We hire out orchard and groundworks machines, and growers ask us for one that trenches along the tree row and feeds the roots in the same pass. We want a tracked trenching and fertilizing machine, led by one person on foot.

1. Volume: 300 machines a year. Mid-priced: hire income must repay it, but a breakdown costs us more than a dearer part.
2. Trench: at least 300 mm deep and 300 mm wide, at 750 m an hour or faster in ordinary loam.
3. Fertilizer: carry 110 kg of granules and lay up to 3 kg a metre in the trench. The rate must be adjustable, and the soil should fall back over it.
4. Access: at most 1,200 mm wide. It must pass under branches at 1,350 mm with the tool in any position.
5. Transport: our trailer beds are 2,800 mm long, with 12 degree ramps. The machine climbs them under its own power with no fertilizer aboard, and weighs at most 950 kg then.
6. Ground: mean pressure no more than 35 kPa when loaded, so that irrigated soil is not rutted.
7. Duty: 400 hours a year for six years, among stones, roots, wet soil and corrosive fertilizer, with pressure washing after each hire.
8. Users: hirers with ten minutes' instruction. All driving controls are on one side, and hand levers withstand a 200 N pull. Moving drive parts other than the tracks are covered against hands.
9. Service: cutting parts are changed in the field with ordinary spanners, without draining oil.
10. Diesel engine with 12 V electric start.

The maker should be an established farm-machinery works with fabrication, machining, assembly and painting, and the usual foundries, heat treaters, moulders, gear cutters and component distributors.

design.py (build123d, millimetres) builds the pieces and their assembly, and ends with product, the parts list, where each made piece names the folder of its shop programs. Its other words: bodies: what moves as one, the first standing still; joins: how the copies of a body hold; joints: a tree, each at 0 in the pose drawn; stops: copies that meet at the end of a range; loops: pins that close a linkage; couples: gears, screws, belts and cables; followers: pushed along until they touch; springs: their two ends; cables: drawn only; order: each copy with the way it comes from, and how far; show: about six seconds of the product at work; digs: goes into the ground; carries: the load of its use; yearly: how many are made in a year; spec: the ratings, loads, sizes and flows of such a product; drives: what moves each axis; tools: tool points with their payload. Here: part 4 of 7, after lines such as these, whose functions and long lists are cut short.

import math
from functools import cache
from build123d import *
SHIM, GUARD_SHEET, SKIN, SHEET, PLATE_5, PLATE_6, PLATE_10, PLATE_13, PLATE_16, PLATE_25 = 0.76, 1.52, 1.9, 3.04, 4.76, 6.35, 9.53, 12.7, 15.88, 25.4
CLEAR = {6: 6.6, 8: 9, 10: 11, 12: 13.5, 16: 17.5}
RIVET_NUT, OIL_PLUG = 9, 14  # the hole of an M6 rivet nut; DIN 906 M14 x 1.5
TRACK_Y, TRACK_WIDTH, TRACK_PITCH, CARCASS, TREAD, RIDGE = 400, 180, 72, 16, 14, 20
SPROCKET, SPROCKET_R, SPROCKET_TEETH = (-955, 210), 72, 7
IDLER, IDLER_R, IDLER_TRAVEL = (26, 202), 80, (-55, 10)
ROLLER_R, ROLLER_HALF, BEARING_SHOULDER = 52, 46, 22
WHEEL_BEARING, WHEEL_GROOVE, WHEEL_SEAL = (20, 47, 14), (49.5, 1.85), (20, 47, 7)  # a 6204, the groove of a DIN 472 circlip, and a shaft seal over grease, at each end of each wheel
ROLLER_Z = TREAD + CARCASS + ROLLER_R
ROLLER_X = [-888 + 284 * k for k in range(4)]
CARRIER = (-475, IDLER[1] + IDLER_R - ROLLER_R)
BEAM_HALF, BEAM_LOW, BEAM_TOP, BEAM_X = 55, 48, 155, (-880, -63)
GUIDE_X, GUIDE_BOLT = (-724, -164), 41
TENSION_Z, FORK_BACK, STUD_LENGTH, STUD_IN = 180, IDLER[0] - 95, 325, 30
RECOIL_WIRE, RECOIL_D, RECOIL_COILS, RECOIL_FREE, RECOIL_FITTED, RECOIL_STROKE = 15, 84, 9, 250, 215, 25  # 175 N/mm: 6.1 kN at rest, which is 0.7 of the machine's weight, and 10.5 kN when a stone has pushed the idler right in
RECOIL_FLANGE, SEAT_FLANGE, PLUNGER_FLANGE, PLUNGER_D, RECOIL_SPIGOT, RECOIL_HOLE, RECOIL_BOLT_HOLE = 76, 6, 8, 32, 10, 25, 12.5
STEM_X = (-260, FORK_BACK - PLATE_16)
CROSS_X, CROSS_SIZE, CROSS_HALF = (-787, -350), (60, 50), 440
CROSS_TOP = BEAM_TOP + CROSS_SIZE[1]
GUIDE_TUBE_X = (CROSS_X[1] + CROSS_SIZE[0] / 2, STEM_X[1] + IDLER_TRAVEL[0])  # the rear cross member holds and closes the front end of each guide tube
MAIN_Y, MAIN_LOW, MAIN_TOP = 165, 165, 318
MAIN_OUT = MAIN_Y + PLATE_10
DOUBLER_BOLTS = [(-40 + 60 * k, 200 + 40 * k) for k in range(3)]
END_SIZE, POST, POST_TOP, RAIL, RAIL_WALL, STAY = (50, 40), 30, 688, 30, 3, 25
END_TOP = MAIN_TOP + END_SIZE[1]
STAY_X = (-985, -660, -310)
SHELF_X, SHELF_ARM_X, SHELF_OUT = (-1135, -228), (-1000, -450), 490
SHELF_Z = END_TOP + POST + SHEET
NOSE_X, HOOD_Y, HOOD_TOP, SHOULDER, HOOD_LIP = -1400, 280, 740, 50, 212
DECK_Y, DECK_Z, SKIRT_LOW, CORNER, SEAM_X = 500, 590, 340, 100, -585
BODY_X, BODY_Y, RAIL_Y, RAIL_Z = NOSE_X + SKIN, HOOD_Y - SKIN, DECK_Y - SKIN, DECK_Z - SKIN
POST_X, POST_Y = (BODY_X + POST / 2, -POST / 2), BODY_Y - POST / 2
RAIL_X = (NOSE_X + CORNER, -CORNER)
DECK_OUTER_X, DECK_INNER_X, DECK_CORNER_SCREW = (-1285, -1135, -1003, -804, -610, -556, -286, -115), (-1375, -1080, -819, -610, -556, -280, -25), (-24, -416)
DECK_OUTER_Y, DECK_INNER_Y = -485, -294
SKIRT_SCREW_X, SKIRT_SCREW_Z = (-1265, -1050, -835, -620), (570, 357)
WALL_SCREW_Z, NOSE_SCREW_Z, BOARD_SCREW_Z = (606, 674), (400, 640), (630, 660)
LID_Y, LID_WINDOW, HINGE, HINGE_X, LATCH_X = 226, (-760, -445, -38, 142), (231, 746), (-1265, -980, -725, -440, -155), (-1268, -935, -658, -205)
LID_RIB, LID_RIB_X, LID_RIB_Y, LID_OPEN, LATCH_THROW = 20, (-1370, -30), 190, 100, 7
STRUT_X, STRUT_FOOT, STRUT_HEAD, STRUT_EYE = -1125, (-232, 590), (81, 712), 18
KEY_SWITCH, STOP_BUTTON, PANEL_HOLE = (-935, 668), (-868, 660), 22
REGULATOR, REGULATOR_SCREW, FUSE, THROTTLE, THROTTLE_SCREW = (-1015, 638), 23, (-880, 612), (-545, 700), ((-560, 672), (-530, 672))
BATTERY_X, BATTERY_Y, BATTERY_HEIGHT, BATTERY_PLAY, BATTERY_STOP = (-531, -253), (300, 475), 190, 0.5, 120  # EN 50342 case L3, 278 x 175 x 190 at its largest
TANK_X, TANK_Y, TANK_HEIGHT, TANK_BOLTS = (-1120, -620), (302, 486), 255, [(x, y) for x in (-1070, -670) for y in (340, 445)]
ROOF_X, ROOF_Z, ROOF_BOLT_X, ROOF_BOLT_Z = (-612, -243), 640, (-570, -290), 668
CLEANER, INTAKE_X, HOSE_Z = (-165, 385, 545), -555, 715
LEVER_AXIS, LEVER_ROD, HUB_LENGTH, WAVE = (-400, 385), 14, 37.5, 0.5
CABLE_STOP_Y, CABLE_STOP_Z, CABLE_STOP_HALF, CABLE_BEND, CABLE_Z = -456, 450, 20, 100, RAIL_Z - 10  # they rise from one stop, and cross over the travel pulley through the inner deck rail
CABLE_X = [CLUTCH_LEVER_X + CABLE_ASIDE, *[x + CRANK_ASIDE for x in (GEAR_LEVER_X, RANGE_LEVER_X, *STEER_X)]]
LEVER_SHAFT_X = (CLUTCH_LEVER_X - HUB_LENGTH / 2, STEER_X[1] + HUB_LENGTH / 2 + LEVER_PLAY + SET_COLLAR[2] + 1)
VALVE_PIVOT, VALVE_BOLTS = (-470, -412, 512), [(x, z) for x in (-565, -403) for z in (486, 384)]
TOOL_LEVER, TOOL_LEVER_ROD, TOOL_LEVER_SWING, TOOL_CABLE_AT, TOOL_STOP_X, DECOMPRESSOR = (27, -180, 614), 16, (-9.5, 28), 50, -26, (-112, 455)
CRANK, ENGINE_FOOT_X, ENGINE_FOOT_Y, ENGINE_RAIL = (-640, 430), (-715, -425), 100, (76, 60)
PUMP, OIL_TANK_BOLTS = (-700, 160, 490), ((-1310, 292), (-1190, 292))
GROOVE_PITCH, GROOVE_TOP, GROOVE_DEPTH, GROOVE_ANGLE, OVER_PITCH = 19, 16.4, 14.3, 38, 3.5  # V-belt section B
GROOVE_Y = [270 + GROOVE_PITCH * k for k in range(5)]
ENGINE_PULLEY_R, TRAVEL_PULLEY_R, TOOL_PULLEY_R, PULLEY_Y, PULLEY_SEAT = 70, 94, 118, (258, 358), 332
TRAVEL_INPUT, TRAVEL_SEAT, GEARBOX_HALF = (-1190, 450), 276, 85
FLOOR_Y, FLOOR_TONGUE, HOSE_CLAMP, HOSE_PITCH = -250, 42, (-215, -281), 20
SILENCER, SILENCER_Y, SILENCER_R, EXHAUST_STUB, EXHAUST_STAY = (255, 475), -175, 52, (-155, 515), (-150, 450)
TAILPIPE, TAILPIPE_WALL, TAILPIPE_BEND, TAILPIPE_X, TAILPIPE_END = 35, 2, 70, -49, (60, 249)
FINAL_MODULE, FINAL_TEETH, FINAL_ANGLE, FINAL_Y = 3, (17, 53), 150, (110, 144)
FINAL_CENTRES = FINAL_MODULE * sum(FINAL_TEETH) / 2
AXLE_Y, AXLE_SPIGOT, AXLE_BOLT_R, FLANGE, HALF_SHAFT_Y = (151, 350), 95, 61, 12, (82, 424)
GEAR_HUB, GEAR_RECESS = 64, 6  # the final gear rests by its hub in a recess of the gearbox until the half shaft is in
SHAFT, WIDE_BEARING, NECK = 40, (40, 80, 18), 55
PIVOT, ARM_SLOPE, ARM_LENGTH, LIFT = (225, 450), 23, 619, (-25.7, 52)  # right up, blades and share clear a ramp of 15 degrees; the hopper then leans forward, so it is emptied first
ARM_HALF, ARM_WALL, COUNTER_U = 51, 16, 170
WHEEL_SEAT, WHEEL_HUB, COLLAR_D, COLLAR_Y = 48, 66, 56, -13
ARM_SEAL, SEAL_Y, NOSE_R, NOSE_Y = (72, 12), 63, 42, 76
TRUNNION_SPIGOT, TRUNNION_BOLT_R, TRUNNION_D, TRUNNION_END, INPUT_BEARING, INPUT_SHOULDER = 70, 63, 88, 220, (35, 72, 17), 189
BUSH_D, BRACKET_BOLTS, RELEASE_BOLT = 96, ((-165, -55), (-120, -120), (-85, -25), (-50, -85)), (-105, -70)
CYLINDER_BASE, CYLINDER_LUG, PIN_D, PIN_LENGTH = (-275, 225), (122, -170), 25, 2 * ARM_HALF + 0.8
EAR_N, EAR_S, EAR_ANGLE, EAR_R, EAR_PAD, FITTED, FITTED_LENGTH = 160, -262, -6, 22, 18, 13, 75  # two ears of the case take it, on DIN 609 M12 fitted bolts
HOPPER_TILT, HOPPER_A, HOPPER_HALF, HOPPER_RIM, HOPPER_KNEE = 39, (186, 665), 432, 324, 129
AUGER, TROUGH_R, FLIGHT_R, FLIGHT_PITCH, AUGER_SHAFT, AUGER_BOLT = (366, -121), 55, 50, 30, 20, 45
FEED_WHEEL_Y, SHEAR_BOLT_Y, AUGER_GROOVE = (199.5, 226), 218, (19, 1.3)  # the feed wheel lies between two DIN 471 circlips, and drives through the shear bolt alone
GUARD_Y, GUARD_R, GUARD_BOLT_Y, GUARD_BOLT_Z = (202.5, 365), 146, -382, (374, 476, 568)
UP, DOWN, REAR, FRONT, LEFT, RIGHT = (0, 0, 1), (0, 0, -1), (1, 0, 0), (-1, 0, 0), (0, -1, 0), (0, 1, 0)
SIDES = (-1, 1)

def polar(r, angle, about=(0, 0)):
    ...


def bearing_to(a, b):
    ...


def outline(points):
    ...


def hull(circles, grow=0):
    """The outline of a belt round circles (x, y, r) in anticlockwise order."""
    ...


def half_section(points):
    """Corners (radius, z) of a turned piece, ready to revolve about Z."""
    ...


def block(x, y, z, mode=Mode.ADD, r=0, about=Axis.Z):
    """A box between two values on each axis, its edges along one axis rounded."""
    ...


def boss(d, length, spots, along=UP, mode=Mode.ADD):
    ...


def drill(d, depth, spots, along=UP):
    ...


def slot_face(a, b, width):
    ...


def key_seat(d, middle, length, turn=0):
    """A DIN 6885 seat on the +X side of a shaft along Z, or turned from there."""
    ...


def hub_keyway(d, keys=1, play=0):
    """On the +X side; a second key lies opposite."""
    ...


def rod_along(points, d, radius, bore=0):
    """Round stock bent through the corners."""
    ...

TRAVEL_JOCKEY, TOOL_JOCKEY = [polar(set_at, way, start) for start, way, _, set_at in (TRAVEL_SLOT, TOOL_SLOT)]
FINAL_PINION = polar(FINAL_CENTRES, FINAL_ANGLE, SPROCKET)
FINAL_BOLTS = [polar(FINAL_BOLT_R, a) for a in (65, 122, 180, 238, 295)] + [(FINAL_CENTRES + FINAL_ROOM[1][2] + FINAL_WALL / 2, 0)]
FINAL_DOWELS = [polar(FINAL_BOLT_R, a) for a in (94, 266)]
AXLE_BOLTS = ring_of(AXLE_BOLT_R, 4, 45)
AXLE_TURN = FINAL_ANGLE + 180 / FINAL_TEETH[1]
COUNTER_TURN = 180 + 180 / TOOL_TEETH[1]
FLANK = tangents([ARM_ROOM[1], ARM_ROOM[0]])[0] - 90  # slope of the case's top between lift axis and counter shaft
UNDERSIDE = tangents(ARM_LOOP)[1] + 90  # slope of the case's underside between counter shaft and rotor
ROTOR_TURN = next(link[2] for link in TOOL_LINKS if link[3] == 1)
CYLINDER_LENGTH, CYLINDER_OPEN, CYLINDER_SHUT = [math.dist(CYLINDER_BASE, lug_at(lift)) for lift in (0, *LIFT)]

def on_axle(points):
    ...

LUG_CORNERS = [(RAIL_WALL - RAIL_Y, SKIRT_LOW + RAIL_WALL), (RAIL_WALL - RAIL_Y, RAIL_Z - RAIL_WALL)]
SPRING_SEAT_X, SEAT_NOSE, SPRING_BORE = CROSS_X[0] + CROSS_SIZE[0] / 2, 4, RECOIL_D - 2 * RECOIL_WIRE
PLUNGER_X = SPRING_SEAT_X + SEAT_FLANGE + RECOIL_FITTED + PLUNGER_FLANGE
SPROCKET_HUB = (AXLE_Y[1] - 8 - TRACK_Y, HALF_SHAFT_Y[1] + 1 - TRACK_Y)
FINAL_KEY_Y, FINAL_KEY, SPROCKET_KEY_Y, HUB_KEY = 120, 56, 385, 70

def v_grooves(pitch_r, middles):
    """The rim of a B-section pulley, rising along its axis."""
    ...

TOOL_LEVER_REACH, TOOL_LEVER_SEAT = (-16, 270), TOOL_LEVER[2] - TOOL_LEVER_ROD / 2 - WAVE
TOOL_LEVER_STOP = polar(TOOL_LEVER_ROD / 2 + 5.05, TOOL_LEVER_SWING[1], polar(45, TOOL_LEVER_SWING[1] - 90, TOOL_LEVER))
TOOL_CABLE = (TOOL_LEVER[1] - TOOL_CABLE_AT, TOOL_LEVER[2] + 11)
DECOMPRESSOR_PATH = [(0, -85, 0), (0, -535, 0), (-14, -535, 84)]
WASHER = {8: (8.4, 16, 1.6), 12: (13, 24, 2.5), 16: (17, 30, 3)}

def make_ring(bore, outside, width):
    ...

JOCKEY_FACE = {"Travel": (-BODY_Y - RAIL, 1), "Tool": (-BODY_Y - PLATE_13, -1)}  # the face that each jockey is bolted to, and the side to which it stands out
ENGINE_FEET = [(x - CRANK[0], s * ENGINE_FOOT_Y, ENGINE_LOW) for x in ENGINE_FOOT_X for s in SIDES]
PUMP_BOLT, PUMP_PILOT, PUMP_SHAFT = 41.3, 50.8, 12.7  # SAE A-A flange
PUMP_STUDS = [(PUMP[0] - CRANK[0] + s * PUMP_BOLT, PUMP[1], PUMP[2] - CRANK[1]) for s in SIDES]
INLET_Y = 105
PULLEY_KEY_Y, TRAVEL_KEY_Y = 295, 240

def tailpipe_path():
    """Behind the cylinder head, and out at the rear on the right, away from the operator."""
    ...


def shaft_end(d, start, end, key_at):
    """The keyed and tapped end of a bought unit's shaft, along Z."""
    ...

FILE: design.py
@cache
def make_flywheel():
    with BuildPart() as flywheel:
        revolve(half_section([(0, 172), (50, 172), (50, 180), (210, 180), (210, 243), (150, 243), (140, 215), (60, 215), (35, PULLEY_Y[0]), (0, PULLEY_Y[0])]), Axis.Z)
        shaft_end(SHAFT, PULLEY_Y[0], PULLEY_SEAT - 1, PULLEY_KEY_Y)
    return flywheel.part


@cache
def make_decompressor():
    with BuildPart() as shaft:
        boss(22, 40, [(0, -70, 0)], LEFT)
        drill(8, 25, [(0, DECOMPRESSOR_PATH[0][1], 0)], LEFT)
        drill(6, 11, [(0, -100, 0)])
    return shaft.part


INPUT_AT = (TRAVEL_INPUT[0] - SPROCKET[0], TRAVEL_INPUT[1] - SPROCKET[1])
TRAVEL_NOSE, TRAVEL_ANCHOR = 196, (110, 60)
from_axle = lambda points, s: [(x - SPROCKET[0], s * GEARBOX_HALF, z - SPROCKET[1]) for x, z in on_axle(points)]
SELECTOR_X = [CABLE_X[1] - 28, *CABLE_X[1:]]  # the rods for rail, gear, range and both steering clutches stand out to the left, each in line with its cable
SELECTOR_REACH, SHEATH_LUG, RELEASE_REACH = 47, 6, 70
CHANGE_AT, STEERING_AT, OUTPUT_AT = (-150, 238), (-70, 170), polar(FINAL_CENTRES, FINAL_ANGLE)
GEARBOX_LOOP, GEARBOX_ROOM = [(0, 0, 107), (-70, 250, 88), (*INPUT_AT, 88), (*OUTPUT_AT, 96)], 57
STAGES = ((20, 64), (30, 74), (36, 82))


@cache
def make_travel_gearbox():
    x, z = INPUT_AT
    with BuildPart() as gearbox:
        extrude(Plane.XZ * hull(GEARBOX_LOOP), GEARBOX_HALF, both=True)
        rods, level = [a - SPROCKET[0] for a in SELECTOR_X], CABLE_Z - SPROCKET[1]
        cover, height = (rods[0] - 14, rods[-1] + 14), (z + 30, level + 14)
        block(cover, (-20, 62), height, r=10, about=Axis.Y)  # selector cover
        block(cover, (-GEARBOX_HALF, SHEATH_LUG - GEARBOX_HALF), height, r=10, about=Axis.Y)  # the stop for five sheaths
        boss(12, 20, [(a, SELECTOR_REACH - GEARBOX_HALF, level) for a in rods], RIGHT)
        drill(CLEAR[8], SHEATH_LUG, [(a, -GEARBOX_HALF, level) for a in rods], RIGHT)
        for s in SIDES:  # steering clutches with their brakes
            drill(GEAR_HUB + 1, GEAR_RECESS, [(0, s * GEARBOX_HALF, 0)], (0, -s, 0))
            boss(110, 35, [(STEERING_AT[0], s * GEARBOX_HALF, STEERING_AT[1])], (0, s, 0))
            drill(10, 26, from_axle(FINAL_BOLTS, s), (0, -s, 0))
            drill(8, 9, from_axle(FINAL_DOWELS, s), (0, -s, 0))
        boss(70, TRAVEL_NOSE - GEARBOX_HALF, [(x, -GEARBOX_HALF, z)], LEFT)
        anchor = (x + TRAVEL_ANCHOR[0], -GEARBOX_HALF, z + TRAVEL_ANCHOR[1])
        boss(24, TRAVEL_NOSE - GEARBOX_HALF, [anchor], LEFT)
        drill(8, 20, [(anchor[0], -TRAVEL_NOSE, anchor[2])], RIGHT)
        extrude(Plane.XZ * hull(GEARBOX_LOOP, -10), GEARBOX_ROOM, both=True, mode=Mode.SUBTRACT)
        drill(25.2, 150, [(a, -75, b) for a, b in (CHANGE_AT, STEERING_AT)], RIGHT)
        drill(25.2, 2 * GEARBOX_HALF, [(OUTPUT_AT[0], -GEARBOX_HALF, OUTPUT_AT[1])], RIGHT)
        drill(30.2, TRAVEL_NOSE + 75, [(x, -TRAVEL_NOSE, z)], RIGHT)
    return gearbox.part


def gearbox_shaft(*wheels):
    with BuildPart() as shaft:
        boss(25, 149.6, [(0, 0, -74.8)])
        for r, start in wheels:
            boss(2 * r, 22, [(0, 0, start)])
    return shaft.part


@cache
def make_gearbox_change_shaft():
    return gearbox_shaft((STAGES[0][1], 2), (STAGES[1][0], -24))


@cache
def make_gearbox_steering_shaft():
    return gearbox_shaft((STAGES[1][1], -24), (STAGES[2][0], 34), (STAGES[2][0], -56))


FINAL_PINION_KEY_Y = sum(FINAL_Y) / 2


@cache
def make_gearbox_output():
    with BuildPart() as shaft:
        boss(2 * STAGES[2][1], 22.8, [(0, 0, 34)])
        boss(25, GEARBOX_HALF - 34, [(0, 0, 34)])
        boss(34, FINAL_Y[0] - 2 - GEARBOX_HALF, [(0, 0, GEARBOX_HALF)])
        boss(25, FINAL_Y[1] - FINAL_Y[0] + 7.5, [(0, 0, FINAL_Y[0] - 2)])
        add(make_ring(23.9, 26, 1.3).moved(Pos(0, 0, FINAL_Y[1] + 2)), mode=Mode.SUBTRACT)
        key_seat(25, FINAL_PINION_KEY_Y, 32)
    return shaft.part


@cache
def make_gearbox_input():
    with BuildPart() as shaft:
        boss(30, TRAVEL_NOSE + 74.8, [(0, 0, -74.8)])
        boss(2 * STAGES[0][0], 22, [(0, 0, 2)])
        boss(46, 4, [(0, 0, TRAVEL_NOSE)])
        shaft_end(INPUT_BEARING[0], TRAVEL_NOSE + 4, TRAVEL_SEAT - 1, TRAVEL_KEY_Y)
    return shaft.part


def clutch_pulley(pitch_r, grooves, start, drum, seat):
    top, low, high, r = pitch_r + OVER_PITCH, grooves[0] - 12, grooves[-1] + 12, INPUT_BEARING[0] / 2
    with BuildPart() as pulley:
        body = [(r, start), (22.5, start), (22.5, drum), (0.7 * pitch_r, drum, 8), (0.7 * pitch_r, low), (top, low), *v_grooves(pitch_r, grooves), (top, high)]
        revolve(half_section([*body, (pitch_r - 20, high), (pitch_r - 24, seat), (r, seat)]), Axis.Z)
        hub_keyway(2 * r)
    return pulley.part


@cache
def make_travel_clutch():
    return clutch_pulley(TRAVEL_PULLEY_R, GROOVE_Y[:2], TRAVEL_NOSE + 4, 226, TRAVEL_SEAT)


@cache
def make_tool_clutch():
    return clutch_pulley(TOOL_PULLEY_R, GROOVE_Y[2:], INPUT_SHOULDER + INPUT_BEARING[2], 250, PULLEY_SEAT)


def clutch_release(start, anchor, face, arm):
    """The throw-out ring with its stay, its arm, and ahead of the arm the stop for the cable's sheath."""
    x, y = arm[0] - RELEASE_REACH, arm[1]
    with BuildPart() as release:
        boss(72, 22, [(0, 0, start)])
        extrude(Plane.XY.offset(start) * slot_face((0, 0), anchor, 24), 8)
        extrude(Plane.XY.offset(start) * slot_face((0, 0), (x + SHEATH_LUG / 2, y), 24), 6)
        block((x, x + SHEATH_LUG), (y - 11, y + 11), (start, start + 26))
        extrude(Plane.XY.offset(start + 12) * slot_face((0, 0), arm, 16), 6)
        boss(20, start - face, [(*anchor, face)])
        drill(45.4, 30, [(0, 0, start)])
        drill(CLEAR[8], 60, [(*anchor, face)])
        drill(CLEAR[8], SHEATH_LUG, [(x, y, start + 15)], REAR)
    return release.part


TRAVEL_RELEASE, TRAVEL_ARM, TOOL_RELEASE, TOOL_ARM = 203, (0, 100), 224, (-85, 75)


@cache
def make_travel_clutch_release():
    return clutch_release(TRAVEL_RELEASE, TRAVEL_ANCHOR, TRAVEL_NOSE, TRAVEL_ARM)


@cache
def make_tool_clutch_release():
    return clutch_release(TOOL_RELEASE, RELEASE_BOLT, MAIN_OUT + PLATE_25 + GUARD_SHEET, TOOL_ARM)


# ---------------------------------------------------------------- hydraulics


@cache
def make_pump():
    with BuildPart() as pump:
        extrude(Plane.XZ * hull([(PUMP_BOLT, 0, 11), (0, 0, 36), (-PUMP_BOLT, 0, 11), (0, 0, 36)]), -12)
        block((-31, 31), (12, 80), (-44, 44), r=20, about=Axis.Y)
        boss(PUMP_PILOT - 0.05, 6, [(0, 0, 0)], LEFT)
        boss(PUMP_SHAFT - 0.03, 27, [(0, 0, 0)], LEFT)
        boss(22, 20, [(-26, 50, s * 23) for s in SIDES], FRONT)
        drill(CLEAR[8], 12, [(s * PUMP_BOLT, 0, 0) for s in SIDES], RIGHT)
    return pump.part


@cache
def make_oil_tank():
    with BuildPart() as tank:
        block((-1340, -1150), (92, 242), (MAIN_TOP, 610), r=14)
        block((-1330, -1170), (MAIN_OUT, MAIN_OUT + 6), (275, MAIN_TOP))
        boss(56, 30, [(-1290, 165, 610)])
        boss(70, 50, [(-1205, 165, 610)])  # return filter
        boss(26, 14, [(-1150, 210, 400)], REAR)
        drill(CLEAR[8], 6, [(x, MAIN_OUT, z) for x, z in OIL_TANK_BOLTS], RIGHT)
    return tank.part


@cache
def make_valve():
    x, y, z = VALVE_PIVOT
    with BuildPart() as valve:
        block((-577, -391), (-RAIL_Y, -484), (373, 498))
        block((x - 60, x + 45), (-484, -385), (385, 485), r=6)
        for s in SIDES:
            block((x + s * 7.3, x + s * 14), (y - 12, y + 12), (485, z + 10))
        boss(24, 10, [(x - 60, -430, 415), (x - 60, -430, 460)], FRONT)
        boss(24, 10, [(x + 45, -430, 415), (x + 45, -430, 460)], REAR)
        drill(8, 14, [(a, -RAIL_Y, b) for a, b in VALVE_BOLTS], RIGHT)
    return valve.part


VALVE_LEVER = 222


@cache
def make_valve_lever():
    with BuildPart() as lever:
        boss(22, 14.4, [(-7.2, 0, 0)], REAR)
        boss(LEVER_ROD, VALVE_LEVER, [(0, 0, 0)])
    return lever.part


PISTON, BORE_START, EYE_HALF = 20, 40, ARM_HALF - PLATE_10 - 1.5
ROD_END_PORT = BORE_START + CYLINDER_OPEN - CYLINDER_SHUT + PISTON - 8
LOAD_VALVE, CYLINDER_PORTS = ((40, 105), (-62, -26), (-20, 20)), (57, 89)  # a counterbalance valve on the barrel holds the arm if a hose bursts, and its restrictors set the speed


@cache
def make_cylinder_barrel():
    stroke = CYLINDER_OPEN - CYLINDER_SHUT
    with BuildPart() as barrel:
        boss(42, 2 * EYE_HALF, [(0, -EYE_HALF, 0)], RIGHT)
        boss(30, 20, [(12, 0, 0)], REAR)
        boss(60, stroke + PISTON + 30, [(BORE_START - 12, 0, 0)], REAR)
        block(*LOAD_VALVE, r=3, about=Axis.Y)
        boss(22, 12, [(x, -46, LOAD_VALVE[2][1]) for x in CYLINDER_PORTS])
        boss(22, 24, [(ROD_END_PORT, -27, 0)], LEFT)
        boss(10, ROD_END_PORT - LOAD_VALVE[0][1], [(LOAD_VALVE[0][1], -42, 0)], REAR)
        drill(50, stroke + PISTON, [(BORE_START, 0, 0)], REAR)
        drill(28.1, 40, [(BORE_START + stroke + PISTON, 0, 0)], REAR)
        drill(PIN_D, 2 * EYE_HALF, [(0, -EYE_HALF, 0)], RIGHT)
    return barrel.part


@cache
def make_cylinder_rod():
    length = CYLINDER_SHUT - BORE_START
    with BuildPart() as rod:
        boss(40, 2 * EYE_HALF, [(0, -EYE_HALF, 0)], RIGHT)
        boss(28, length, [(0, 0, 0)], FRONT)
        boss(49.9, PISTON, [(-length, 0, 0)], REAR)
        drill(PIN_D, 2 * EYE_HALF, [(0, -EYE_HALF, 0)], RIGHT)
    return rod.part


HOSE_CLAMP_HEIGHT = 27

@cache
def make_hose_clamp():  # DIN 3015-3
    with BuildPart() as clamp:
        block((-19, 19), (-15, 15), (0, HOSE_CLAMP_HEIGHT), r=2)
        drill(12, 30, [(s * HOSE_PITCH / 2, -15, HOSE_CLAMP_HEIGHT / 2) for s in SIDES], RIGHT)
        drill(CLEAR[6], HOSE_CLAMP_HEIGHT, [(0, 0, 0)])
    return clamp.part


# ---------------------------------------------------------------- fittings on the hood and the shelf

BATTERY_POSTS = [(x - s * 35, BATTERY_Y[0] + 33) for s, x in zip(SIDES, BATTERY_X)]


@cache
def make_battery():
    with BuildPart() as battery:
        block(BATTERY_X, BATTERY_Y, (0, 16), r=4, about=Axis.X)
        block((BATTERY_X[0] + 3, BATTERY_X[1] - 3), (BATTERY_Y[0] + 3, BATTERY_Y[1] - 3), (16, BATTERY_HEIGHT - 30), r=5)
        block(BATTERY_X, BATTERY_Y, (BATTERY_HEIGHT - 30, BATTERY_HEIGHT - 8), r=6)
        block((BATTERY_X[0] + 9, BATTERY_X[1] - 9), (BATTERY_Y[0] + 59, BATTERY_Y[1] - 10), (BATTERY_HEIGHT - 8, BATTERY_HEIGHT), r=6)
        boss(18, 22, [(*p, BATTERY_HEIGHT - 8) for p in BATTERY_POSTS])
    return battery.part


def terminal_clamp(*fuse):
    with BuildPart() as clamp:
        add(make_ring(18, 28, 14))
        block((-6, 6), (-26, -10), (0, 14), r=2)
        if fuse:
            block(*fuse, r=2)
    return clamp.part


@cache
def make_plus_clamp():
    return terminal_clamp((11, 33), (-10, 10), (0, 14))


@cache
def make_minus_clamp():
    return terminal_clamp()


@cache
def make_fuel_tank():
    with BuildPart() as tank:
        block(TANK_X, TANK_Y, (0, TANK_HEIGHT), r=14, about=Axis.X)
        for x in (-985, -745):
            block((x - 9, x + 9), (TANK_Y[1] - 5, TANK_Y[1]), (0, TANK_HEIGHT), Mode.SUBTRACT)
        for z in range(45, TANK_HEIGHT - 30, 34):
            for ends in ((-1100, -1005), (-965, -765), (-725, -640)):
                block(ends, (TANK_Y[1] - 3, TANK_Y[1]), (z, z + 9), Mode.SUBTRACT)
        boss(58, 36, [(-800, 425, TANK_HEIGHT)])
        boss(76, 14, [(-800, 425, TANK_HEIGHT + 36)])
        boss(16, 14, [(TANK_X[1], 330, 25)], REAR)
        drill(8, 16, [(*p, 0) for p in TANK_BOLTS])
    return tank.part


@cache
def make_air_cleaner():
    reach = CLEANER[1] - INLET_Y
    with BuildPart() as cleaner:
        pot = [(0, -148), (60, -148, 34), (63, -68), (69, -66), (69, -58), (65, -56), (65, 38, 14), (23, 42), (23, 75), (0, 75)]
        revolve(half_section(pot), Axis.Z)
        boss(52, reach - 40, [(0, -40, 0)], LEFT)
        extrude(Plane.XZ.offset(reach) * hull([(0, 40, 12), (0, 0, 32), (0, -40, 12), (0, 0, 32)]), -10)
        for s in SIDES:  # the oil bath's clips
            block((s * 60, s * 73), (-7, 7), (-100, -48), r=3)
        drill(CLEAR[8], 10, [(0, -reach, s * 40) for s in SIDES], RIGHT)
    return cleaner.part


@cache
def make_intake_hose():
    x, y, z = CLEANER
    with BuildPart() as hose:
        add(rod_along([(x, y, z + 47), (x, y, HOSE_Z + 22), (-400, y, HOSE_Z), (INTAKE_X + 34, y, HOSE_Z)], 54, 85, 46))
    return hose.part


@cache
def make_intake_cap():
    rise = HOSE_Z - ROOF_Z - SKIN
    with BuildPart() as cap:
        revolve(half_section([(0, 0), (16, 0), (16, rise - 32), (29, rise - 24), (29, rise + 52), (50, rise + 54), (50, rise + 68), (34, rise + 108, 8), (0, rise + 110)]), Axis.Z)
        boss(46, 62, [(0, 0, rise)], REAR)
        drill(8, 18, [(0, 0, 0)])
    return cap.part


@cache
def make_key_switch():
    with BuildPart() as switch:
        revolve(half_section([(0, -45), (11, -45), (11, 0), (17, 0), (17, 5), (12, 14), (0, 14)]), Axis.Z)
        block((-1.2, 1.2), (-4, 4), (14, 24))
        block((-2.5, 2.5), (-12, 12), (24, 46), r=8, about=Axis.X)
    return switch.part


@cache
def make_stop_button():
    with BuildPart() as button:
        revolve(half_section([(0, -40), (11, -40), (11, 0), (15, 0), (15, 10), (9, 10), (9, 14), (15, 14), (15, 26, 8), (0, 26)]), Axis.Z)
    return button.part


@cache
def make_regulator():
    with BuildPart() as regulator:
        block((-35, 35), (0, 18), (-32, 32), r=5, about=Axis.Y)
        for x in range(-28, 30, 11):
            block((x, x + 3), (18, 27), (-26, 26))
        drill(6, 13, [(0, 0, s * REGULATOR_SCREW) for s in SIDES], RIGHT)
    return regulator.part


@cache
def make_fuse_holder():
    with BuildPart() as holder:
        block((-22, 22), (0, 22), (-11, 11), r=3, about=Axis.Y)
        drill(6, 13, [(0, 0, 0)], RIGHT)
    return holder.part


THROTTLE_STUDS = [(x - THROTTLE[0], 0, z - THROTTLE[1]) for x, z in THROTTLE_SCREW]


@cache
def make_throttle():
    with BuildPart() as throttle:
        block((-25, 25), (-13, 0), (-38, 6), r=8, about=Axis.Y)
        boss(40, 24, [(0, -6, 8)], LEFT)
        boss(16, 62, [(4, -22, 0)], DOWN)
        boss(16, 44, [(10, -18, 12)], (1, 0, 0.45))
        drill(6, 12, THROTTLE_STUDS, LEFT)
    return throttle.part


@cache
def make_throttle_lever():
    with BuildPart() as lever:
        boss(30, 5, [(0, -30, 8)], LEFT)
        extrude(Plane.XZ.offset(30.5) * hull([(0, 8, 7), (-70, 16, 4)]), 4)
        boss(12, 34, [(-62, -33, 15)], (-1, 0, 0.11))
    return lever.part


@cache
def make_hinge_base():
    with BuildPart() as leaf:
        boss(10, 22, [(-30, 0, 0)], REAR)
        block((-30, -8), (-3.5, 1), (HOOD_TOP - HINGE[1], 0))
    return leaf.part


@cache
def make_hinge_leaf():
    low = HOOD_TOP + SKIN - HINGE[1]
    with BuildPart() as leaf:
        boss(10, 38, [(-8, 0, 0)], REAR)
        block((-7, 30), (-22, 0), (low, low + 2))
    return leaf.part


@cache
def make_latch():
    with BuildPart() as latch:
        block((-13, 13), (0, 62), (0, 2))
        for s in SIDES:
            block((s * 9, s * 10.9), (8, 40), (2, 13))
        block((-11, 11), (22 - LATCH_THROW, 26), (5.95, 10.05), Mode.SUBTRACT)
    return latch.part


@cache
def make_latch_lever():  # lever and loop
    with BuildPart() as lever:
        extrude(Plane.YZ * outline([(4, 8), (30, 6), (88, 13), (88, 16), (30, 17), (4, 15)]), 8.9, both=True)
        boss(3.6, 62, [(s * 13, 24, 8) for s in SIDES], LEFT)
        boss(4, 32, [(-16, -38, 8), (-16, 24, 8)], REAR)
    return lever.part


@cache
def make_latch_keeper():
    with BuildPart() as keeper:
        extrude(Plane.YZ * outline([(-4, 0), (3, 0), (3, 6), (-1, 16), (-9, 16), (-9, 10 + SKIN), (-4, 10 + SKIN)]), 9, both=True)
    return keeper.part


STRUT_SHUT = math.dist(STRUT_FOOT, STRUT_HEAD)
STRUT_STROKE = math.dist(STRUT_FOOT, polar(math.dist(HINGE, STRUT_HEAD), bearing_to(HINGE, STRUT_HEAD) - LID_OPEN, HINGE)) - STRUT_SHUT


def strut_eye(x):
    boss(16, STRUT_EYE, [(x, 0, -STRUT_EYE / 2)])
    drill(8.1, STRUT_EYE, [(x, 0, -STRUT_EYE / 2)])


@cache
def make_strut_rod():
    with BuildPart() as rod:
        boss(8, STRUT_STROKE + 80, [(0, 0, 0)], REAR)
        boss(14.9, 8, [(STRUT_STROKE + 72, 0, 0)], REAR)
        strut_eye(0)
    return rod.part


@cache
def make_strut_barrel():
    with BuildPart() as barrel:
        boss(STRUT_EYE, STRUT_SHUT - 64, [(50, 0, 0)], REAR)
        boss(10, 14, [(STRUT_SHUT, 0, 0)], FRONT)
        drill(15, STRUT_STROKE + 12, [(72, 0, 0)], REAR)
        drill(8.1, 22, [(50, 0, 0)], REAR)
        strut_eye(STRUT_SHUT)
    return barrel.part


# ---------------------------------------------------------------- where each copy goes, in the order of assembly

PLACES, BODIES, JOINS, ORDER = {}, {"frame": []}, [], [[]]
BOLTS = {
    "Carrier bolt": (12, 25), "Guide bolt": (8, 16), "Final drive bolt": (10, 110), "Axle housing bolt": (10, 35), "Shaft end bolt": (12, 30),
    "Engine bolt": (12, 25), "Pump bolt": (8, 30), "Oil tank bolt": (8, 16), "Release bolt": (8, 30), "Release stay bolt": (8, 50), "Lever bank bolt": (8, 16),
    "Cover bolt": (8, 25), "Feed box bolt": (8, 30), "Feed side bolt": (8, 20), "Housing bolt": (8, 25), "Trunnion bolt": (10, 25),
    "Shift plate bolt": (6, 20), "Bracket bolt": (12, 55), "Pin bolt": (12, 25), "Cap bolt": (6, 16), "Blade bolt": (10, 30),
    "Auger bearing bolt": (10, 25), "Auger bolt": (8, 45), "Gate stop": (6, 8),
    "Feed guard bolt": (8, 16), "Stay bolt": (8, 20), "Pivot bolt": (8, 35), "Tank bolt": (8, 16), "Cleaner bolt": (8, 30), "Roof bolt": (6, 12), "Gear pin": (6, 35), "Intake bolt": (8, 16),
    "Jockey bolt": (12, 35), "Hose clamp bolt": (6, 40), "Exhaust bolt": (8, 20), "Tensioner bolt": (8, 20), "Tunnel bolt": (6, 16),
    "Gate rest bolt": (6, 20), "Doubler bolt": (8, 20), "Cover housing bolt": (8, 20), "Recoil bolt": (12, 70), "Jockey axle": (12, 70), "Jockey slide bolt": (12, 30),
}
FLANGE_BOLTS = {"Axle bolt": (12, 25), "Valve bolt": (8, 12), "Hopper bolt": (8, 12), "Shield bolt": (10, 30), "Guard bolt": (8, 16)}
SPECIAL_BOLTS = {"Shear bolt": (6, 45), "Share bolt": (12, FITTED_LENGTH)}
NUTS = {"Tension nut": 16, "Stud nut": 16, "Blade nut": 10, "Auger nut": 8, "Shear nut": 6, "Share nut": 12, "Bracket nut": 12, "Tail nut": 8, "Pivot nut": 8, "Strap nut": 8, "Roof nut": 6, "Hose clamp nut": 6, "Gear pin nut": 6}
PLAIN_NUTS = {"Weld nut": (8, 14, 6.5), "Adjuster nut": (8, 13, 4), "Switch nut": (PANEL_HOLE, 27, 6)}
KEYS = {"Hub key": (SHAFT, HUB_KEY), "Final key": (SHAFT, FINAL_KEY), "Chain key": (WHEEL_SEAT, 50), "Long key": (SHAFT, 50), "Counter key": (WHEEL_SEAT, 70), "Clutch key": (35, 50), "Feather key": (42, 70), "Pinion key": (25, 32), "Feed key": (AUGER_SHAFT, 20)}
BEARINGS = {"Wheel bearing": WHEEL_BEARING, "Axle bearing": WIDE_BEARING, "Arm bearing": WIDE_BEARING, "Input bearing": INPUT_BEARING}
DOWELS = {"Case dowel": (8, 20), "Shift finger": (10, 45), "Shift pin": (4, 28), "Shift stop": (8, 24), "Lever stop": (10, 20)}
RINGS = {
    "Axle seal": (NECK, 80, 8), "Rotor seal": (NECK, *ARM_SEAL), "Counter seal": (SHAFT, *ARM_SEAL), "Input seal": (45, 72, 8), "Counter cap": (0, *ARM_SEAL), "Input cap": (0, 72, 7),
    "Wheel seal": WHEEL_SEAL, "Hose clip": (54, 55.4, 12), "Exhaust clip": (TAILPIPE, TAILPIPE + 1.6, 20), "Rivet nut": (6, RIVET_NUT, 14), "Cable adjuster": (5.4, 8, 22), "Thick washer": (10.5, 25, 4),
    "Jockey washer": (13, 30, 6),
}
CIRCLIPS = {"Axle circlip": (37.5, 50, 1.75), "Input circlip": (33, 44, 1.5), "Pinion circlip": (23.9, 33, 1.2), "Wheel circlip": (41, WHEEL_GROOVE[0], 1.75), "Auger circlip": (AUGER_GROOVE[0], 24, 1.2)}
PAN_SCREWS = {"Panel screw": (6, 16), "Fitting screw": (6, 12)}

WORLD = Location()
AT_PIVOT = Pos(PIVOT[0], 0, PIVOT[1])
ARM, LEVEL = AT_PIVOT * Rot(0, ARM_SLOPE, 0), AT_PIVOT * Rot(0, -HOPPER_TILT, 0)
FLANK_TOP, SHARE = ARM * Rot(0, -FLANK, 0), ARM * Pos(ARM_LENGTH, 0, 0) * Rot(0, -UNDERSIDE, 0) * Rot(180, 0, 0)


def at(x, y, z, along=UP, across=None):
    return Location(Plane((x, y, z), x_dir=across or (RIGHT if abs(along[0]) > 0.9 else REAR), z_dir=along))


def on_axis(centre, y, side, turn=0):
    """On an axis across the machine, pointing to that side; X is turned from the rear toward the top."""
    dx, dz = polar(1, turn)
    return at(centre[0], y, centre[1], (0, side, 0), (dx, 0, dz))


def side_view(y):
    """For a piece drawn as seen from the left: it runs from y toward the left."""
    return at(0, y, 0, LEFT)


def point(frame, *p):
    return list((frame * Pos(*p)).position)


def heading(frame, way):
    return list(Vector(point(frame, *way)) - frame.position)


def copy_of(name, body, place):
    PLACES.setdefault(name, []).append(place)
    BODIES.setdefault(body, []).append(copy := f"{name}-{len(PLACES[name])}")
    return copy


def step(copies, way=None, travel=None, **how):
    ORDER[-1].append({"put": list(copies), **({"from": list(way), "travel": travel} if way else {}), **how})


def put(name, body, place, way=None, travel=None, **how):
    step([copy := copy_of(name, body, place)], way, travel, **how)
    return copy


def fasten(name, body, frame, spots, way, *then):
    """Screws or nuts that bear on the spots and go in from the way given; then: the moves that lead on to the outside."""
    copies, clear = [copy_of(name, body, frame * at(*spot, way)) for spot in spots], (BOLTS | FLANGE_BOLTS | SPECIAL_BOLTS).get(name, (0, 20))[1] + 3
    if then:
        step(copies, path=[heading(frame, move) for move in (tuple(Vector(way) * clear), *then)])
    else:
        step(copies, heading(frame, way), clear)
    return copies


def join(how, copy, *others):
    JOINS.extend([copy, other, how] for other in others)
    return copy


def fixed_nuts(name, how, host, body, frame, spots, way):
    """Weld nuts that stand on the spots, or rivet nuts that end flush with them."""
    for spot in spots:
        join(how, put(name, body, frame * at(*spot, way) * Pos(0, 0, -RINGS[name][2] if name in RINGS else 0), heading(frame, way), 16), host)


def rivet_nuts(host, spots, way):
    fixed_nuts("Rivet nut", "crimp", host, "frame", WORLD, spots, way)


def weld_nuts(host, spots, way, body="frame", frame=WORLD):
    fixed_nuts("Weld nut", "weld", host, body, frame, spots, way)


def adjuster(face, thickness, body="frame"):
    """A cable's sheath ends in a threaded sleeve, set between two nuts; face is where the cable enters the plate."""
    put("Cable adjuster", body, face * Pos(0, 0, -6), heading(face, UP), 18)
    for z, way in ((0, DOWN), (thickness, UP)):
        put("Adjuster nut", body, face * at(0, 0, z, way), heading(face, way), 7 + 6 * (z > 0))


def begin():
    ORDER.append([])


def bring(name, way=None, travel=None, **how):
    """Closes a group that was built aside, and puts it in."""
    steps = ORDER.pop()
    ORDER[-1].append({"group": name, "steps": steps})
    step(["@" + name], way, travel, **how)


def bearing(name, place, travel, bodies, shaft=None, wheel=None):
    """Pressed along the place's axis onto the shaft or into the wheel, whichever turns. Bodies: those of the inner and the outer ring."""
    inner, outer = [copy_of(f"{name} {ring}", body, place) for ring, body in zip(("inner", "outer"), bodies)]
    step([inner, outer], heading(place, UP), travel)
    join("press", *((inner, shaft) if shaft else (outer, wheel)))


def key_in(name, body, frame, y, turns=(0,)):
    for turn in turns:
        put(name, body, frame * Rot(0, 0, turn) * Pos(0, 0, y), heading(frame * Rot(0, 0, turn), REAR), 10)


def end_bolt(body, frame, seat, *then, name="Shaft end bolt"):
    way = {"path": [heading(frame, move) for move in ((0, 0, 40), *then)]} if then else {"way": heading(frame, UP), "travel": 32}
    put("End washer", body, frame * Pos(0, 0, seat), **way)
    fasten(name, body, frame, [(0, 0, seat + PLATE_6)], UP, *then)


def wheel(name, body, axle_body, place):
    """A roller or idler on its axle, as a group."""
    begin()
    shell = put(name, body, place)
    put("Wheel axle", axle_body, place, heading(place, UP), 110)
    for turn in (0, 180):
        end = place * Rot(turn, 0, 0)
        bearing("Wheel bearing", end * Pos(0, 0, BEARING_SHOULDER), 36, (axle_body, body), wheel=shell)
        put("Wheel circlip", body, end * Pos(0, 0, BEARING_SHOULDER + WHEEL_BEARING[2]), in_place="opened")
        join("press", put("Wheel seal", body, end * Pos(0, 0, ROLLER_HALF - 0.5 - WHEEL_SEAL[2]), heading(end, UP), 20), shell)


SIDE_NAME = {-1: "left", 1: "right"}
ACROSS = lambda x, z, y=0: at(x, y, z, RIGHT)

# Screws in tapped holes are set with thread locker, which also seals those that reach the oil. Covers, flanges and hub caps are bedded in anaerobic sealant,
# and the final drives are packed with fluid grease
# Belts, chains and tracks are passed over their wheels, and the intake hose is pushed on

# The frame is MIG welded in a jig
beams = [put("Track beam", "frame", Pos(0, -TRACK_Y, 0))]
crosses = [put(name, "frame", ACROSS(x, TENSION_Z), UP, 60) for name, x in zip(("Front cross member", "Rear cross member"), CROSS_X)]
beams.append(put("Track beam", "frame", Pos(0, TRACK_Y, 0), DOWN, 60))
for member, x in zip(crosses, CROSS_X):
    join("weld", member, *beams, *[put("Cross member cap", "frame", on_axis((x, TENSION_Z), s * CROSS_HALF, s), (0, s, 0), 30) for s in SIDES])
for s, beam in zip(SIDES, beams):
    join("weld", put("Guide tube", "frame", at(GUIDE_TUBE_X[0], s * TRACK_Y, TENSION_Z, REAR), UP, 60), beam, crosses[1])
    join("weld", put("Carrier bracket", "frame", Pos(CARRIER[0], s * TRACK_Y, BEAM_TOP), UP, 60), beam)
for y in (-ARM_HALF + PLATE_10, ARM_HALF):
    join("weld", put("Cylinder lug", "frame", Pos(CYLINDER_BASE[0], 0, CYLINDER_BASE[1]) * side_view(y), UP, 80), crosses[1])
for s in SIDES:
    join("weld", put("Engine rail", "frame", Pos(0, s * ENGINE_FOOT_Y, CROSS_TOP), UP, 60), *crosses)
mains = [join("weld", put("Main plate", "frame", side_view(y), UP, 200), *crosses) for y in (-MAIN_Y, MAIN_OUT)]
ends = [join("weld", put("End member", "frame", ACROSS(x, MAIN_TOP + END_SIZE[1] / 2), UP, 150), *mains) for x in (BODY_X + END_SIZE[0] / 2, -END_SIZE[0] / 2)]
posts = {s: [join("weld", put(name, "frame", Pos(x, s * POST_Y, END_TOP), UP, 60), end) for name, x, end in zip(("Front post", "Rear post"), POST_X, ends)] for s in SIDES}
side_rail = join("weld", put("Side rail", "frame", at(BODY_X + POST, POST_Y, END_TOP + POST / 2, REAR), RIGHT, 60), *posts[1])
arms = [join("weld", put("Shelf arm", "frame", ACROSS(x, END_TOP + POST / 2, BODY_Y), RIGHT, 60), side_rail) for x in SHELF_ARM_X]
shelf = join("weld", put("Shelf", "frame", Pos(0, 0, SHELF_Z), UP, 60), side_rail, *arms)
for s, x in zip(SIDES, BATTERY_X):
    join("weld", put("Battery stop", "frame", at(x + s * BATTERY_PLAY, sum(BATTERY_Y) / 2, SHELF_Z, (0, s, 0), UP), UP, 60), shelf)
join("weld", put("Roof post", "frame", Pos(BATTERY_X[0] - 24, SHELF_OUT - 22, SHELF_Z), UP, 60), shelf)
inner_rail = join("weld", put("Inner deck rail", "frame", at(BODY_X, -BODY_Y, RAIL_Z, REAR, LEFT), LEFT, 60), *posts[-1])
jockey_post = join("weld", put("Travel jockey post", "frame", side_view(JOCKEY_FACE["Travel"][0]), LEFT, 60), inner_rail)
stays = [join("weld", put("Deck stay", "frame", at(x, -BODY_Y - RAIL, RAIL_Z - RAIL_WALL - STAY / 2, LEFT), LEFT, 60), inner_rail) for x in STAY_X]
legs = [join("weld", put("Skirt stay", "frame", Pos(x, RAIL_WALL + STAY / 2 - RAIL_Y, SKIRT_LOW + RAIL_WALL), LEFT, 60), stay) for x, stay in zip(STAY_X, stays)]
outer_rail = join("weld", put("Outer deck rail", "frame", at(RAIL_X[0], -RAIL_Y, RAIL_Z, REAR, DOWN), LEFT, 60), *stays)
skirt_rail = join("weld", put("Skirt rail", "frame", at(RAIL_X[0], -RAIL_Y, SKIRT_LOW, REAR, RIGHT), LEFT, 60), *legs)
join("weld", put("Lever bracket", "frame", at(LEVER_SHAFT_X[1], 0, 0, REAR), RIGHT, 30), skirt_rail, outer_rail)
for corner, rail, turn in zip(LUG_CORNERS, (skirt_rail, outer_rail), (RIGHT, DOWN)):
    join("weld", put("Lever lug", "frame", at(LEVER_SHAFT_X[0], *corner, REAR, turn), FRONT, 40), rail)
join("weld", put("Strut foot", "frame", at(STRUT_X, 0, 0, REAR), RIGHT, 30), inner_rail)
lever_bracket = join("weld", put("Tool lever bracket", "frame", Pos(0, 0, TOOL_LEVER_SEAT - PLATE_6), RIGHT, 30), posts[-1][1])
join("weld", put("Tool cable stop", "frame", at(TOOL_STOP_X, 0, 0, REAR), UP, 100), lever_bracket, posts[-1][1])
join("weld", put("Guard stay", "frame", Pos(0, 0, PIVOT[1] - GUARD_R - PLATE_10), LEFT, 30), mains[0])
deck_tab = join("weld", put("Deck tab", "frame", at(-21, -BODY_Y - RAIL, RAIL_Z - 5, LEFT), UP, 30), inner_rail)
guard_post = join("weld", put("Guard post", "frame", at(-SKIN, GUARD_BOLT_Y, SKIRT_LOW, UP, RIGHT), REAR, 30), deck_tab)
weld_nuts(guard_post, [(-SKIN - 5, GUARD_BOLT_Y, z) for z in GUARD_BOLT_Z], FRONT)
join("weld", put("Rear skirt", "frame", Pos(0, 0, SKIRT_LOW), (1, -1, 0), 60), outer_rail, skirt_rail, guard_post)
belt_floor = join("weld", put("Belt floor", "frame", WORLD, path=[[0, 0, -3], [0, -320, 0]]), skirt_rail, jockey_post)
begin()
flywheel_pan = put("Flywheel pan", "frame", side_view(-MAIN_OUT))
join("weld", put("Flywheel pan side", "frame", side_view(FLOOR_Y + SKIN), UP, 60), flywheel_pan)
bring("flywheel pan", path=[[0, 0, 160], [0, 120, 0], [0, 0, 400]])
join("weld", flywheel_pan, mains[0], belt_floor)
join("weld", put("Tool jockey bracket", "frame", side_view(PLATE_10 - BODY_Y), RIGHT, 160), posts[-1][1])

# After coating, it takes the rivet nuts of the panels
for s in SIDES:
    for post, x, end, heights, way in zip(posts[s], POST_X, (BODY_X, 0), (NOSE_SCREW_Z, BOARD_SCREW_Z), (FRONT, REAR)):
        rivet_nuts(post, [(x, s * BODY_Y, z) for z in WALL_SCREW_Z], (0, s, 0))
        rivet_nuts(post, [(end, s * POST_Y, z) for z in heights], way)
for rail, z in zip((outer_rail, skirt_rail), SKIRT_SCREW_Z):
    rivet_nuts(rail, [(x, -RAIL_Y, z) for x in SKIRT_SCREW_X], LEFT)
rivet_nuts(outer_rail, [(x, DECK_OUTER_Y, RAIL_Z) for x in DECK_OUTER_X], UP)
rivet_nuts(inner_rail, [(x, DECK_INNER_Y, RAIL_Z) for x in DECK_INNER_X], UP)
for x in CABLE_X[1:]:
    join("press", put("Cable bush", "frame", at(x, -BODY_Y - RAIL, CABLE_Z, RIGHT), RIGHT, RAIL + 3), inner_rail)
rivet_nuts(deck_tab, [(*DECK_CORNER_SCREW, RAIL_Z)], UP)
join("press", put("Lever stop", "frame", Pos(*TOOL_LEVER_STOP, TOOL_LEVER_SEAT - PLATE_6), UP, 20), lever_bracket)
for s in SIDES:
    put("Main plate doubler", "frame", side_view(s * MAIN_Y + PLATE_10 * (s < 0)), (0, -s, 0), 30)
    fasten("Doubler bolt", "frame", WORLD, [(x, s * MAIN_OUT, z) for x, z in DOUBLER_BOLTS], (0, s, 0))
adjuster(tool_cable_stop := at(TOOL_STOP_X + PLATE_6, *TOOL_CABLE, FRONT), PLATE_6)
put("Hose clamp", "frame", hose_clamp := Pos(*HOSE_CLAMP, SKIRT_LOW), path=[[0, 0, 10], [0, 160, 0], [0, 0, 400]])
fasten("Hose clamp bolt", "frame", hose_clamp, [(0, 0, -SKIN)], DOWN)
fasten("Hose clamp nut", "frame", hose_clamp, [(0, 0, HOSE_CLAMP_HEIGHT)], UP)

# Running gear
for s in SIDES:
    side, y = SIDE_NAME[s], s * TRACK_Y
    walls = lambda name, body, points: [fasten(name, body, WORLD, [(x, y + t * BEAM_HALF, z) for x, z in points], (0, t, 0)) for t in SIDES]
    for k, x in enumerate(ROLLER_X):
        wheel("Roller", f"{side} roller {k + 1}", "frame", ACROSS(x, ROLLER_Z, y))
        bring(f"{side} roller {k + 1}", DOWN, 100)
    for x in GUIDE_X:
        begin()
        guide = put("Track guide", "frame", Pos(x, y, ROLLER_Z + 4 - 31))
        for t in SIDES:
            weld_nuts(guide, [(x + u * GUIDE_BOLT, y + t * (BEAM_HALF - 2 * PLATE_5 - 0.14), ROLLER_Z + 4) for u in SIDES], (0, -t, 0))
        bring(guide.lower(), DOWN, 60)
    walls("Axle bolt", "frame", [(x, ROLLER_Z) for x in ROLLER_X])
    walls("Guide bolt", "frame", [(x + t * GUIDE_BOLT, ROLLER_Z + 4) for x in GUIDE_X for t in SIDES])
    fork, plunger, stem_x, seat = f"{side} fork", f"{side} plunger", STEM_X[0], at(SPRING_SEAT_X, y, TENSION_Z, REAR)
    begin()  # the spring is squeezed in a press, and bolted up
    put("Recoil plunger", plunger, at(PLUNGER_X, y, TENSION_Z, FRONT))
    put("Recoil spring", "frame", seat * Pos(0, 0, SEAT_FLANGE), FRONT, RECOIL_FITTED)
    put("Spring seat", "frame", seat, FRONT, 30)
    fasten("Recoil bolt", plunger, seat, [(0, 0, -SEAT_NOSE)], DOWN)
    bring(f"{side} recoil spring", path=[[14, 0, 0], [0, 0, 70], [0, s * 200, 0]])
    put("Tension nut", f"{side} tension nut", at(PLUNGER_X, y, TENSION_Z, REAR), UP, 60)
    put("Stud nut", fork, at(CROSS_X[1] - CROSS_SIZE[0] / 2 - IDLER_TRAVEL[1], y, TENSION_Z, FRONT), UP, 60)
    begin()
    yoke = put("Idler fork", fork, at(FORK_BACK, y, TENSION_Z, UP, LEFT))
    head = join("weld", put("Fork head", fork, at(STEM_X[1], y, TENSION_Z, REAR), FRONT, 30), yoke)
    join("weld", put("Fork stem", fork, at(stem_x, y, TENSION_Z, REAR), FRONT, 30), head, put("Tension stud", fork, at(stem_x + STUD_IN - STUD_LENGTH, y, TENSION_Z, FRONT), FRONT, 40))
    wheel("Idler", f"{side} idler", fork, ACROSS(*IDLER, y))
    bring(f"{side} idler", REAR, 80)
    walls("Axle bolt", fork, [IDLER])
    bring(fork, REAR, 540)
    wheel("Roller", f"{side} carrier", "frame", ACROSS(*CARRIER, y))
    bring(f"{side} carrier", UP, 50)
    walls("Carrier bolt", "frame", [CARRIER])

# Travel gearbox with both final drives, then the half shafts from outside
begin()
pinions = {s: on_axis(FINAL_PINION, 0, s, FINAL_ANGLE + 180) for s in SIDES}
axles = {s: on_axis(SPROCKET, 0, s, AXLE_TURN) for s in SIDES}
travel_input = on_axis(TRAVEL_INPUT, 0, -1, 90)
gearbox = copy_of("Travel gearbox", "frame", Pos(SPROCKET[0], 0, SPROCKET[1]))
lay_shafts = {body: (SPROCKET[0] + x, SPROCKET[1] + z) for body, (x, z) in (("change shaft", CHANGE_AT), ("steering shaft", STEERING_AT))}
inside = [copy_of(f"Gearbox {body}", body, on_axis(centre, 0, -1)) for body, centre in lay_shafts.items()]
step([gearbox, *inside, copy_of("Gearbox input", "travel input", travel_input), *[copy_of("Gearbox output", f"{SIDE_NAME[s]} pinion", pinions[s]) for s in SIDES]])
for s in SIDES:
    side, out = SIDE_NAME[s], (0, s, 0)
    key_in("Pinion key", f"{side} pinion", pinions[s], FINAL_PINION_KEY_Y)
    put("Final gear", f"{side} sprocket", axles[s], out, 80)
    put("Final pinion", f"{side} pinion", pinions[s], out, 50)
    put("Pinion circlip", f"{side} pinion", pinions[s] * Pos(0, 0, FINAL_Y[1] + 2), in_place="opened")
    for x, z in on_axle(FINAL_DOWELS):
        join("press", put("Case dowel", "frame", on_axis((x, z), s * (GEARBOX_HALF - 9), s), out, 20), gearbox)
    put("Final drive case", "frame", on_axis(SPROCKET, s * (MAIN_Y - GUARD_SHEET), -s, FINAL_ANGLE), out, 90)
selector_stops = [at(x, -GEARBOX_HALF, CABLE_Z, RIGHT) for x in SELECTOR_X]
for face in selector_stops:
    adjuster(face, SHEATH_LUG)
bring("transaxle", UP, 650)
for s in SIDES:
    side, out, body, axle = SIDE_NAME[s], (0, s, 0), f"{SIDE_NAME[s]} sprocket", axles[s]
    put("Drive shim", "frame", on_axis(SPROCKET, s * MAIN_Y, -s, FINAL_ANGLE), DOWN, 230)
    fasten("Final drive bolt", "frame", WORLD, [(x, s * MAIN_OUT, z) for x, z in on_axle(FINAL_BOLTS)], out)
    begin()
    shaft = put("Half shaft", body, axle)
    bearing("Axle bearing", axle * Pos(0, 0, AXLE_Y[0] + WIDE_BEARING[2]) * Rot(180, 0, 0), 90, (body, "frame"), shaft)
    put("Axle circlip", body, axle * Pos(0, 0, AXLE_Y[0] - 1.75), in_place="opened")
    housing = put("Axle housing", "frame", on_axis(SPROCKET, s * MAIN_OUT, s, FINAL_ANGLE), out, 300)
    bearing("Axle bearing", axle * Pos(0, 0, AXLE_Y[1] - 8 - WIDE_BEARING[2]), 110, (body, "frame"), shaft)
    join("press", put("Axle seal", "frame", axle * Pos(0, 0, AXLE_Y[1] - 8), out, 90), housing)
    key_in("Final key", body, axle, FINAL_KEY_Y, (0, 180))
    key_in("Hub key", body, axle, SPROCKET_KEY_Y, (0, 180))
    bring(f"{side} half shaft", out, 100)
    fasten("Axle housing bolt", "frame", WORLD, [(x, s * (MAIN_OUT + FLANGE), z) for x, z in on_axle(AXLE_BOLTS)], out)
    put("Sprocket", body, axle * Pos(0, 0, TRACK_Y), out, 140)
    end_bolt(body, axle, TRACK_Y + SPROCKET_HUB[1])

# Engine, pulleys and hydraulic supply
engine_at, crank = Pos(CRANK[0], 0, CRANK[1]), on_axis(CRANK, 0, -1, 90)
decompressor = Pos(DECOMPRESSOR[0], 0, DECOMPRESSOR[1])
engine = [copy_of(name, "frame", engine_at) for name in ("Engine", "Radiator", "Radiator cover", "Starter motor", "Silencer")]
step([*engine, copy_of("Flywheel", "crank", crank), copy_of("Decompressor", "decompressor", decompressor)], path=[[0, 0, 102], [0, 60, 0], [0, 0, 480]])
for spot in ENGINE_FEET:
    put("Engine washer", "frame", engine_at * Pos(*spot) * at(0, 0, -PLATE_5, DOWN), DOWN, 40)
fasten("Engine bolt", "frame", engine_at, [(x, y, z - PLATE_5 - WASHER[12][2]) for x, y, z in ENGINE_FEET], DOWN)
begin()
tailpipe = put("Tailpipe", "frame", WORLD)
join("weld", put("Tailpipe stay", "frame", side_view(INLET_Y + PLATE_5), (-1, 0, -1), 30), tailpipe)
bring("tailpipe", REAR, 200)
join("clamp", put("Exhaust clip", "frame", at(tailpipe_path()[0][0] + 3, *EXHAUST_STUB, REAR), in_place="opened"), tailpipe)
fasten("Exhaust bolt", "frame", WORLD, [(EXHAUST_STAY[0], INLET_Y + PLATE_5, EXHAUST_STAY[1])], RIGHT)
key_in("Long key", "crank", crank, PULLEY_KEY_Y)
put("Engine pulley", "crank", crank, path=[[0, -80, 0], [-200, 0, 30], [0, -250, 0]])
end_bolt("crank", crank, PULLEY_SEAT, (0, 0, 20), (0, 100, 0))
key_in("Clutch key", "travel input", travel_input, TRAVEL_KEY_Y)
step([copy_of("Travel clutch", "travel input", travel_input), copy_of("Travel clutch release", "frame", on_axis(TRAVEL_INPUT, 0, -1))], LEFT, 90)
end_bolt("travel input", travel_input, TRAVEL_SEAT)
fasten("Release bolt", "frame", on_axis(TRAVEL_INPUT, 0, -1), [(*TRAVEL_ANCHOR, TRAVEL_RELEASE + 8)], UP)
travel_stop = on_axis(TRAVEL_INPUT, 0, -1) * at(TRAVEL_ARM[0] - RELEASE_REACH, TRAVEL_ARM[1], TRAVEL_RELEASE + 15, REAR)
adjuster(travel_stop, SHEATH_LUG)
put("Travel belt", "frame", side_view(-sum(GROOVE_Y[:2]) / 2), in_place="wound")
JOCKEYS = {name: on_axis(centre, *JOCKEY_FACE[name]) for name, centre in (("Travel", TRAVEL_JOCKEY), ("Tool", TOOL_JOCKEY))}
jockey = lambda name: [copy_of(f"{name} jockey hub", "frame", JOCKEYS[name]), copy_of(f"{name} jockey", f"{name.lower()} jockey", JOCKEYS[name])]
step(jockey("Travel"), RIGHT, 60)
for name, z in (("Jockey washer", PLATE_10), ("Jockey bolt", PLATE_10 + RINGS["Jockey washer"][2])):
    fasten(name, "frame", JOCKEYS["Travel"], [(0, 0, -z)], DOWN)
put("Pump", "frame", Pos(*PUMP), RIGHT, 40)
fasten("Pump bolt", "frame", engine_at, [(x, y + 12, z) for x, y, z in PUMP_STUDS], RIGHT)
put("Oil tank", "frame", WORLD, UP, 420)
fasten("Oil tank bolt", "frame", WORLD, [(x, MAIN_OUT + 6, z) for x, z in OIL_TANK_BOLTS], RIGHT)

# The tool arm is built on the bench, open side up
input_shaft, counter, rotor = ARM * on_axis((0, 0), 0, 1), ARM * on_axis((COUNTER_U, 0), 0, 1, COUNTER_TURN), ARM * on_axis((ARM_LENGTH, 0), 0, 1, ROTOR_TURN)
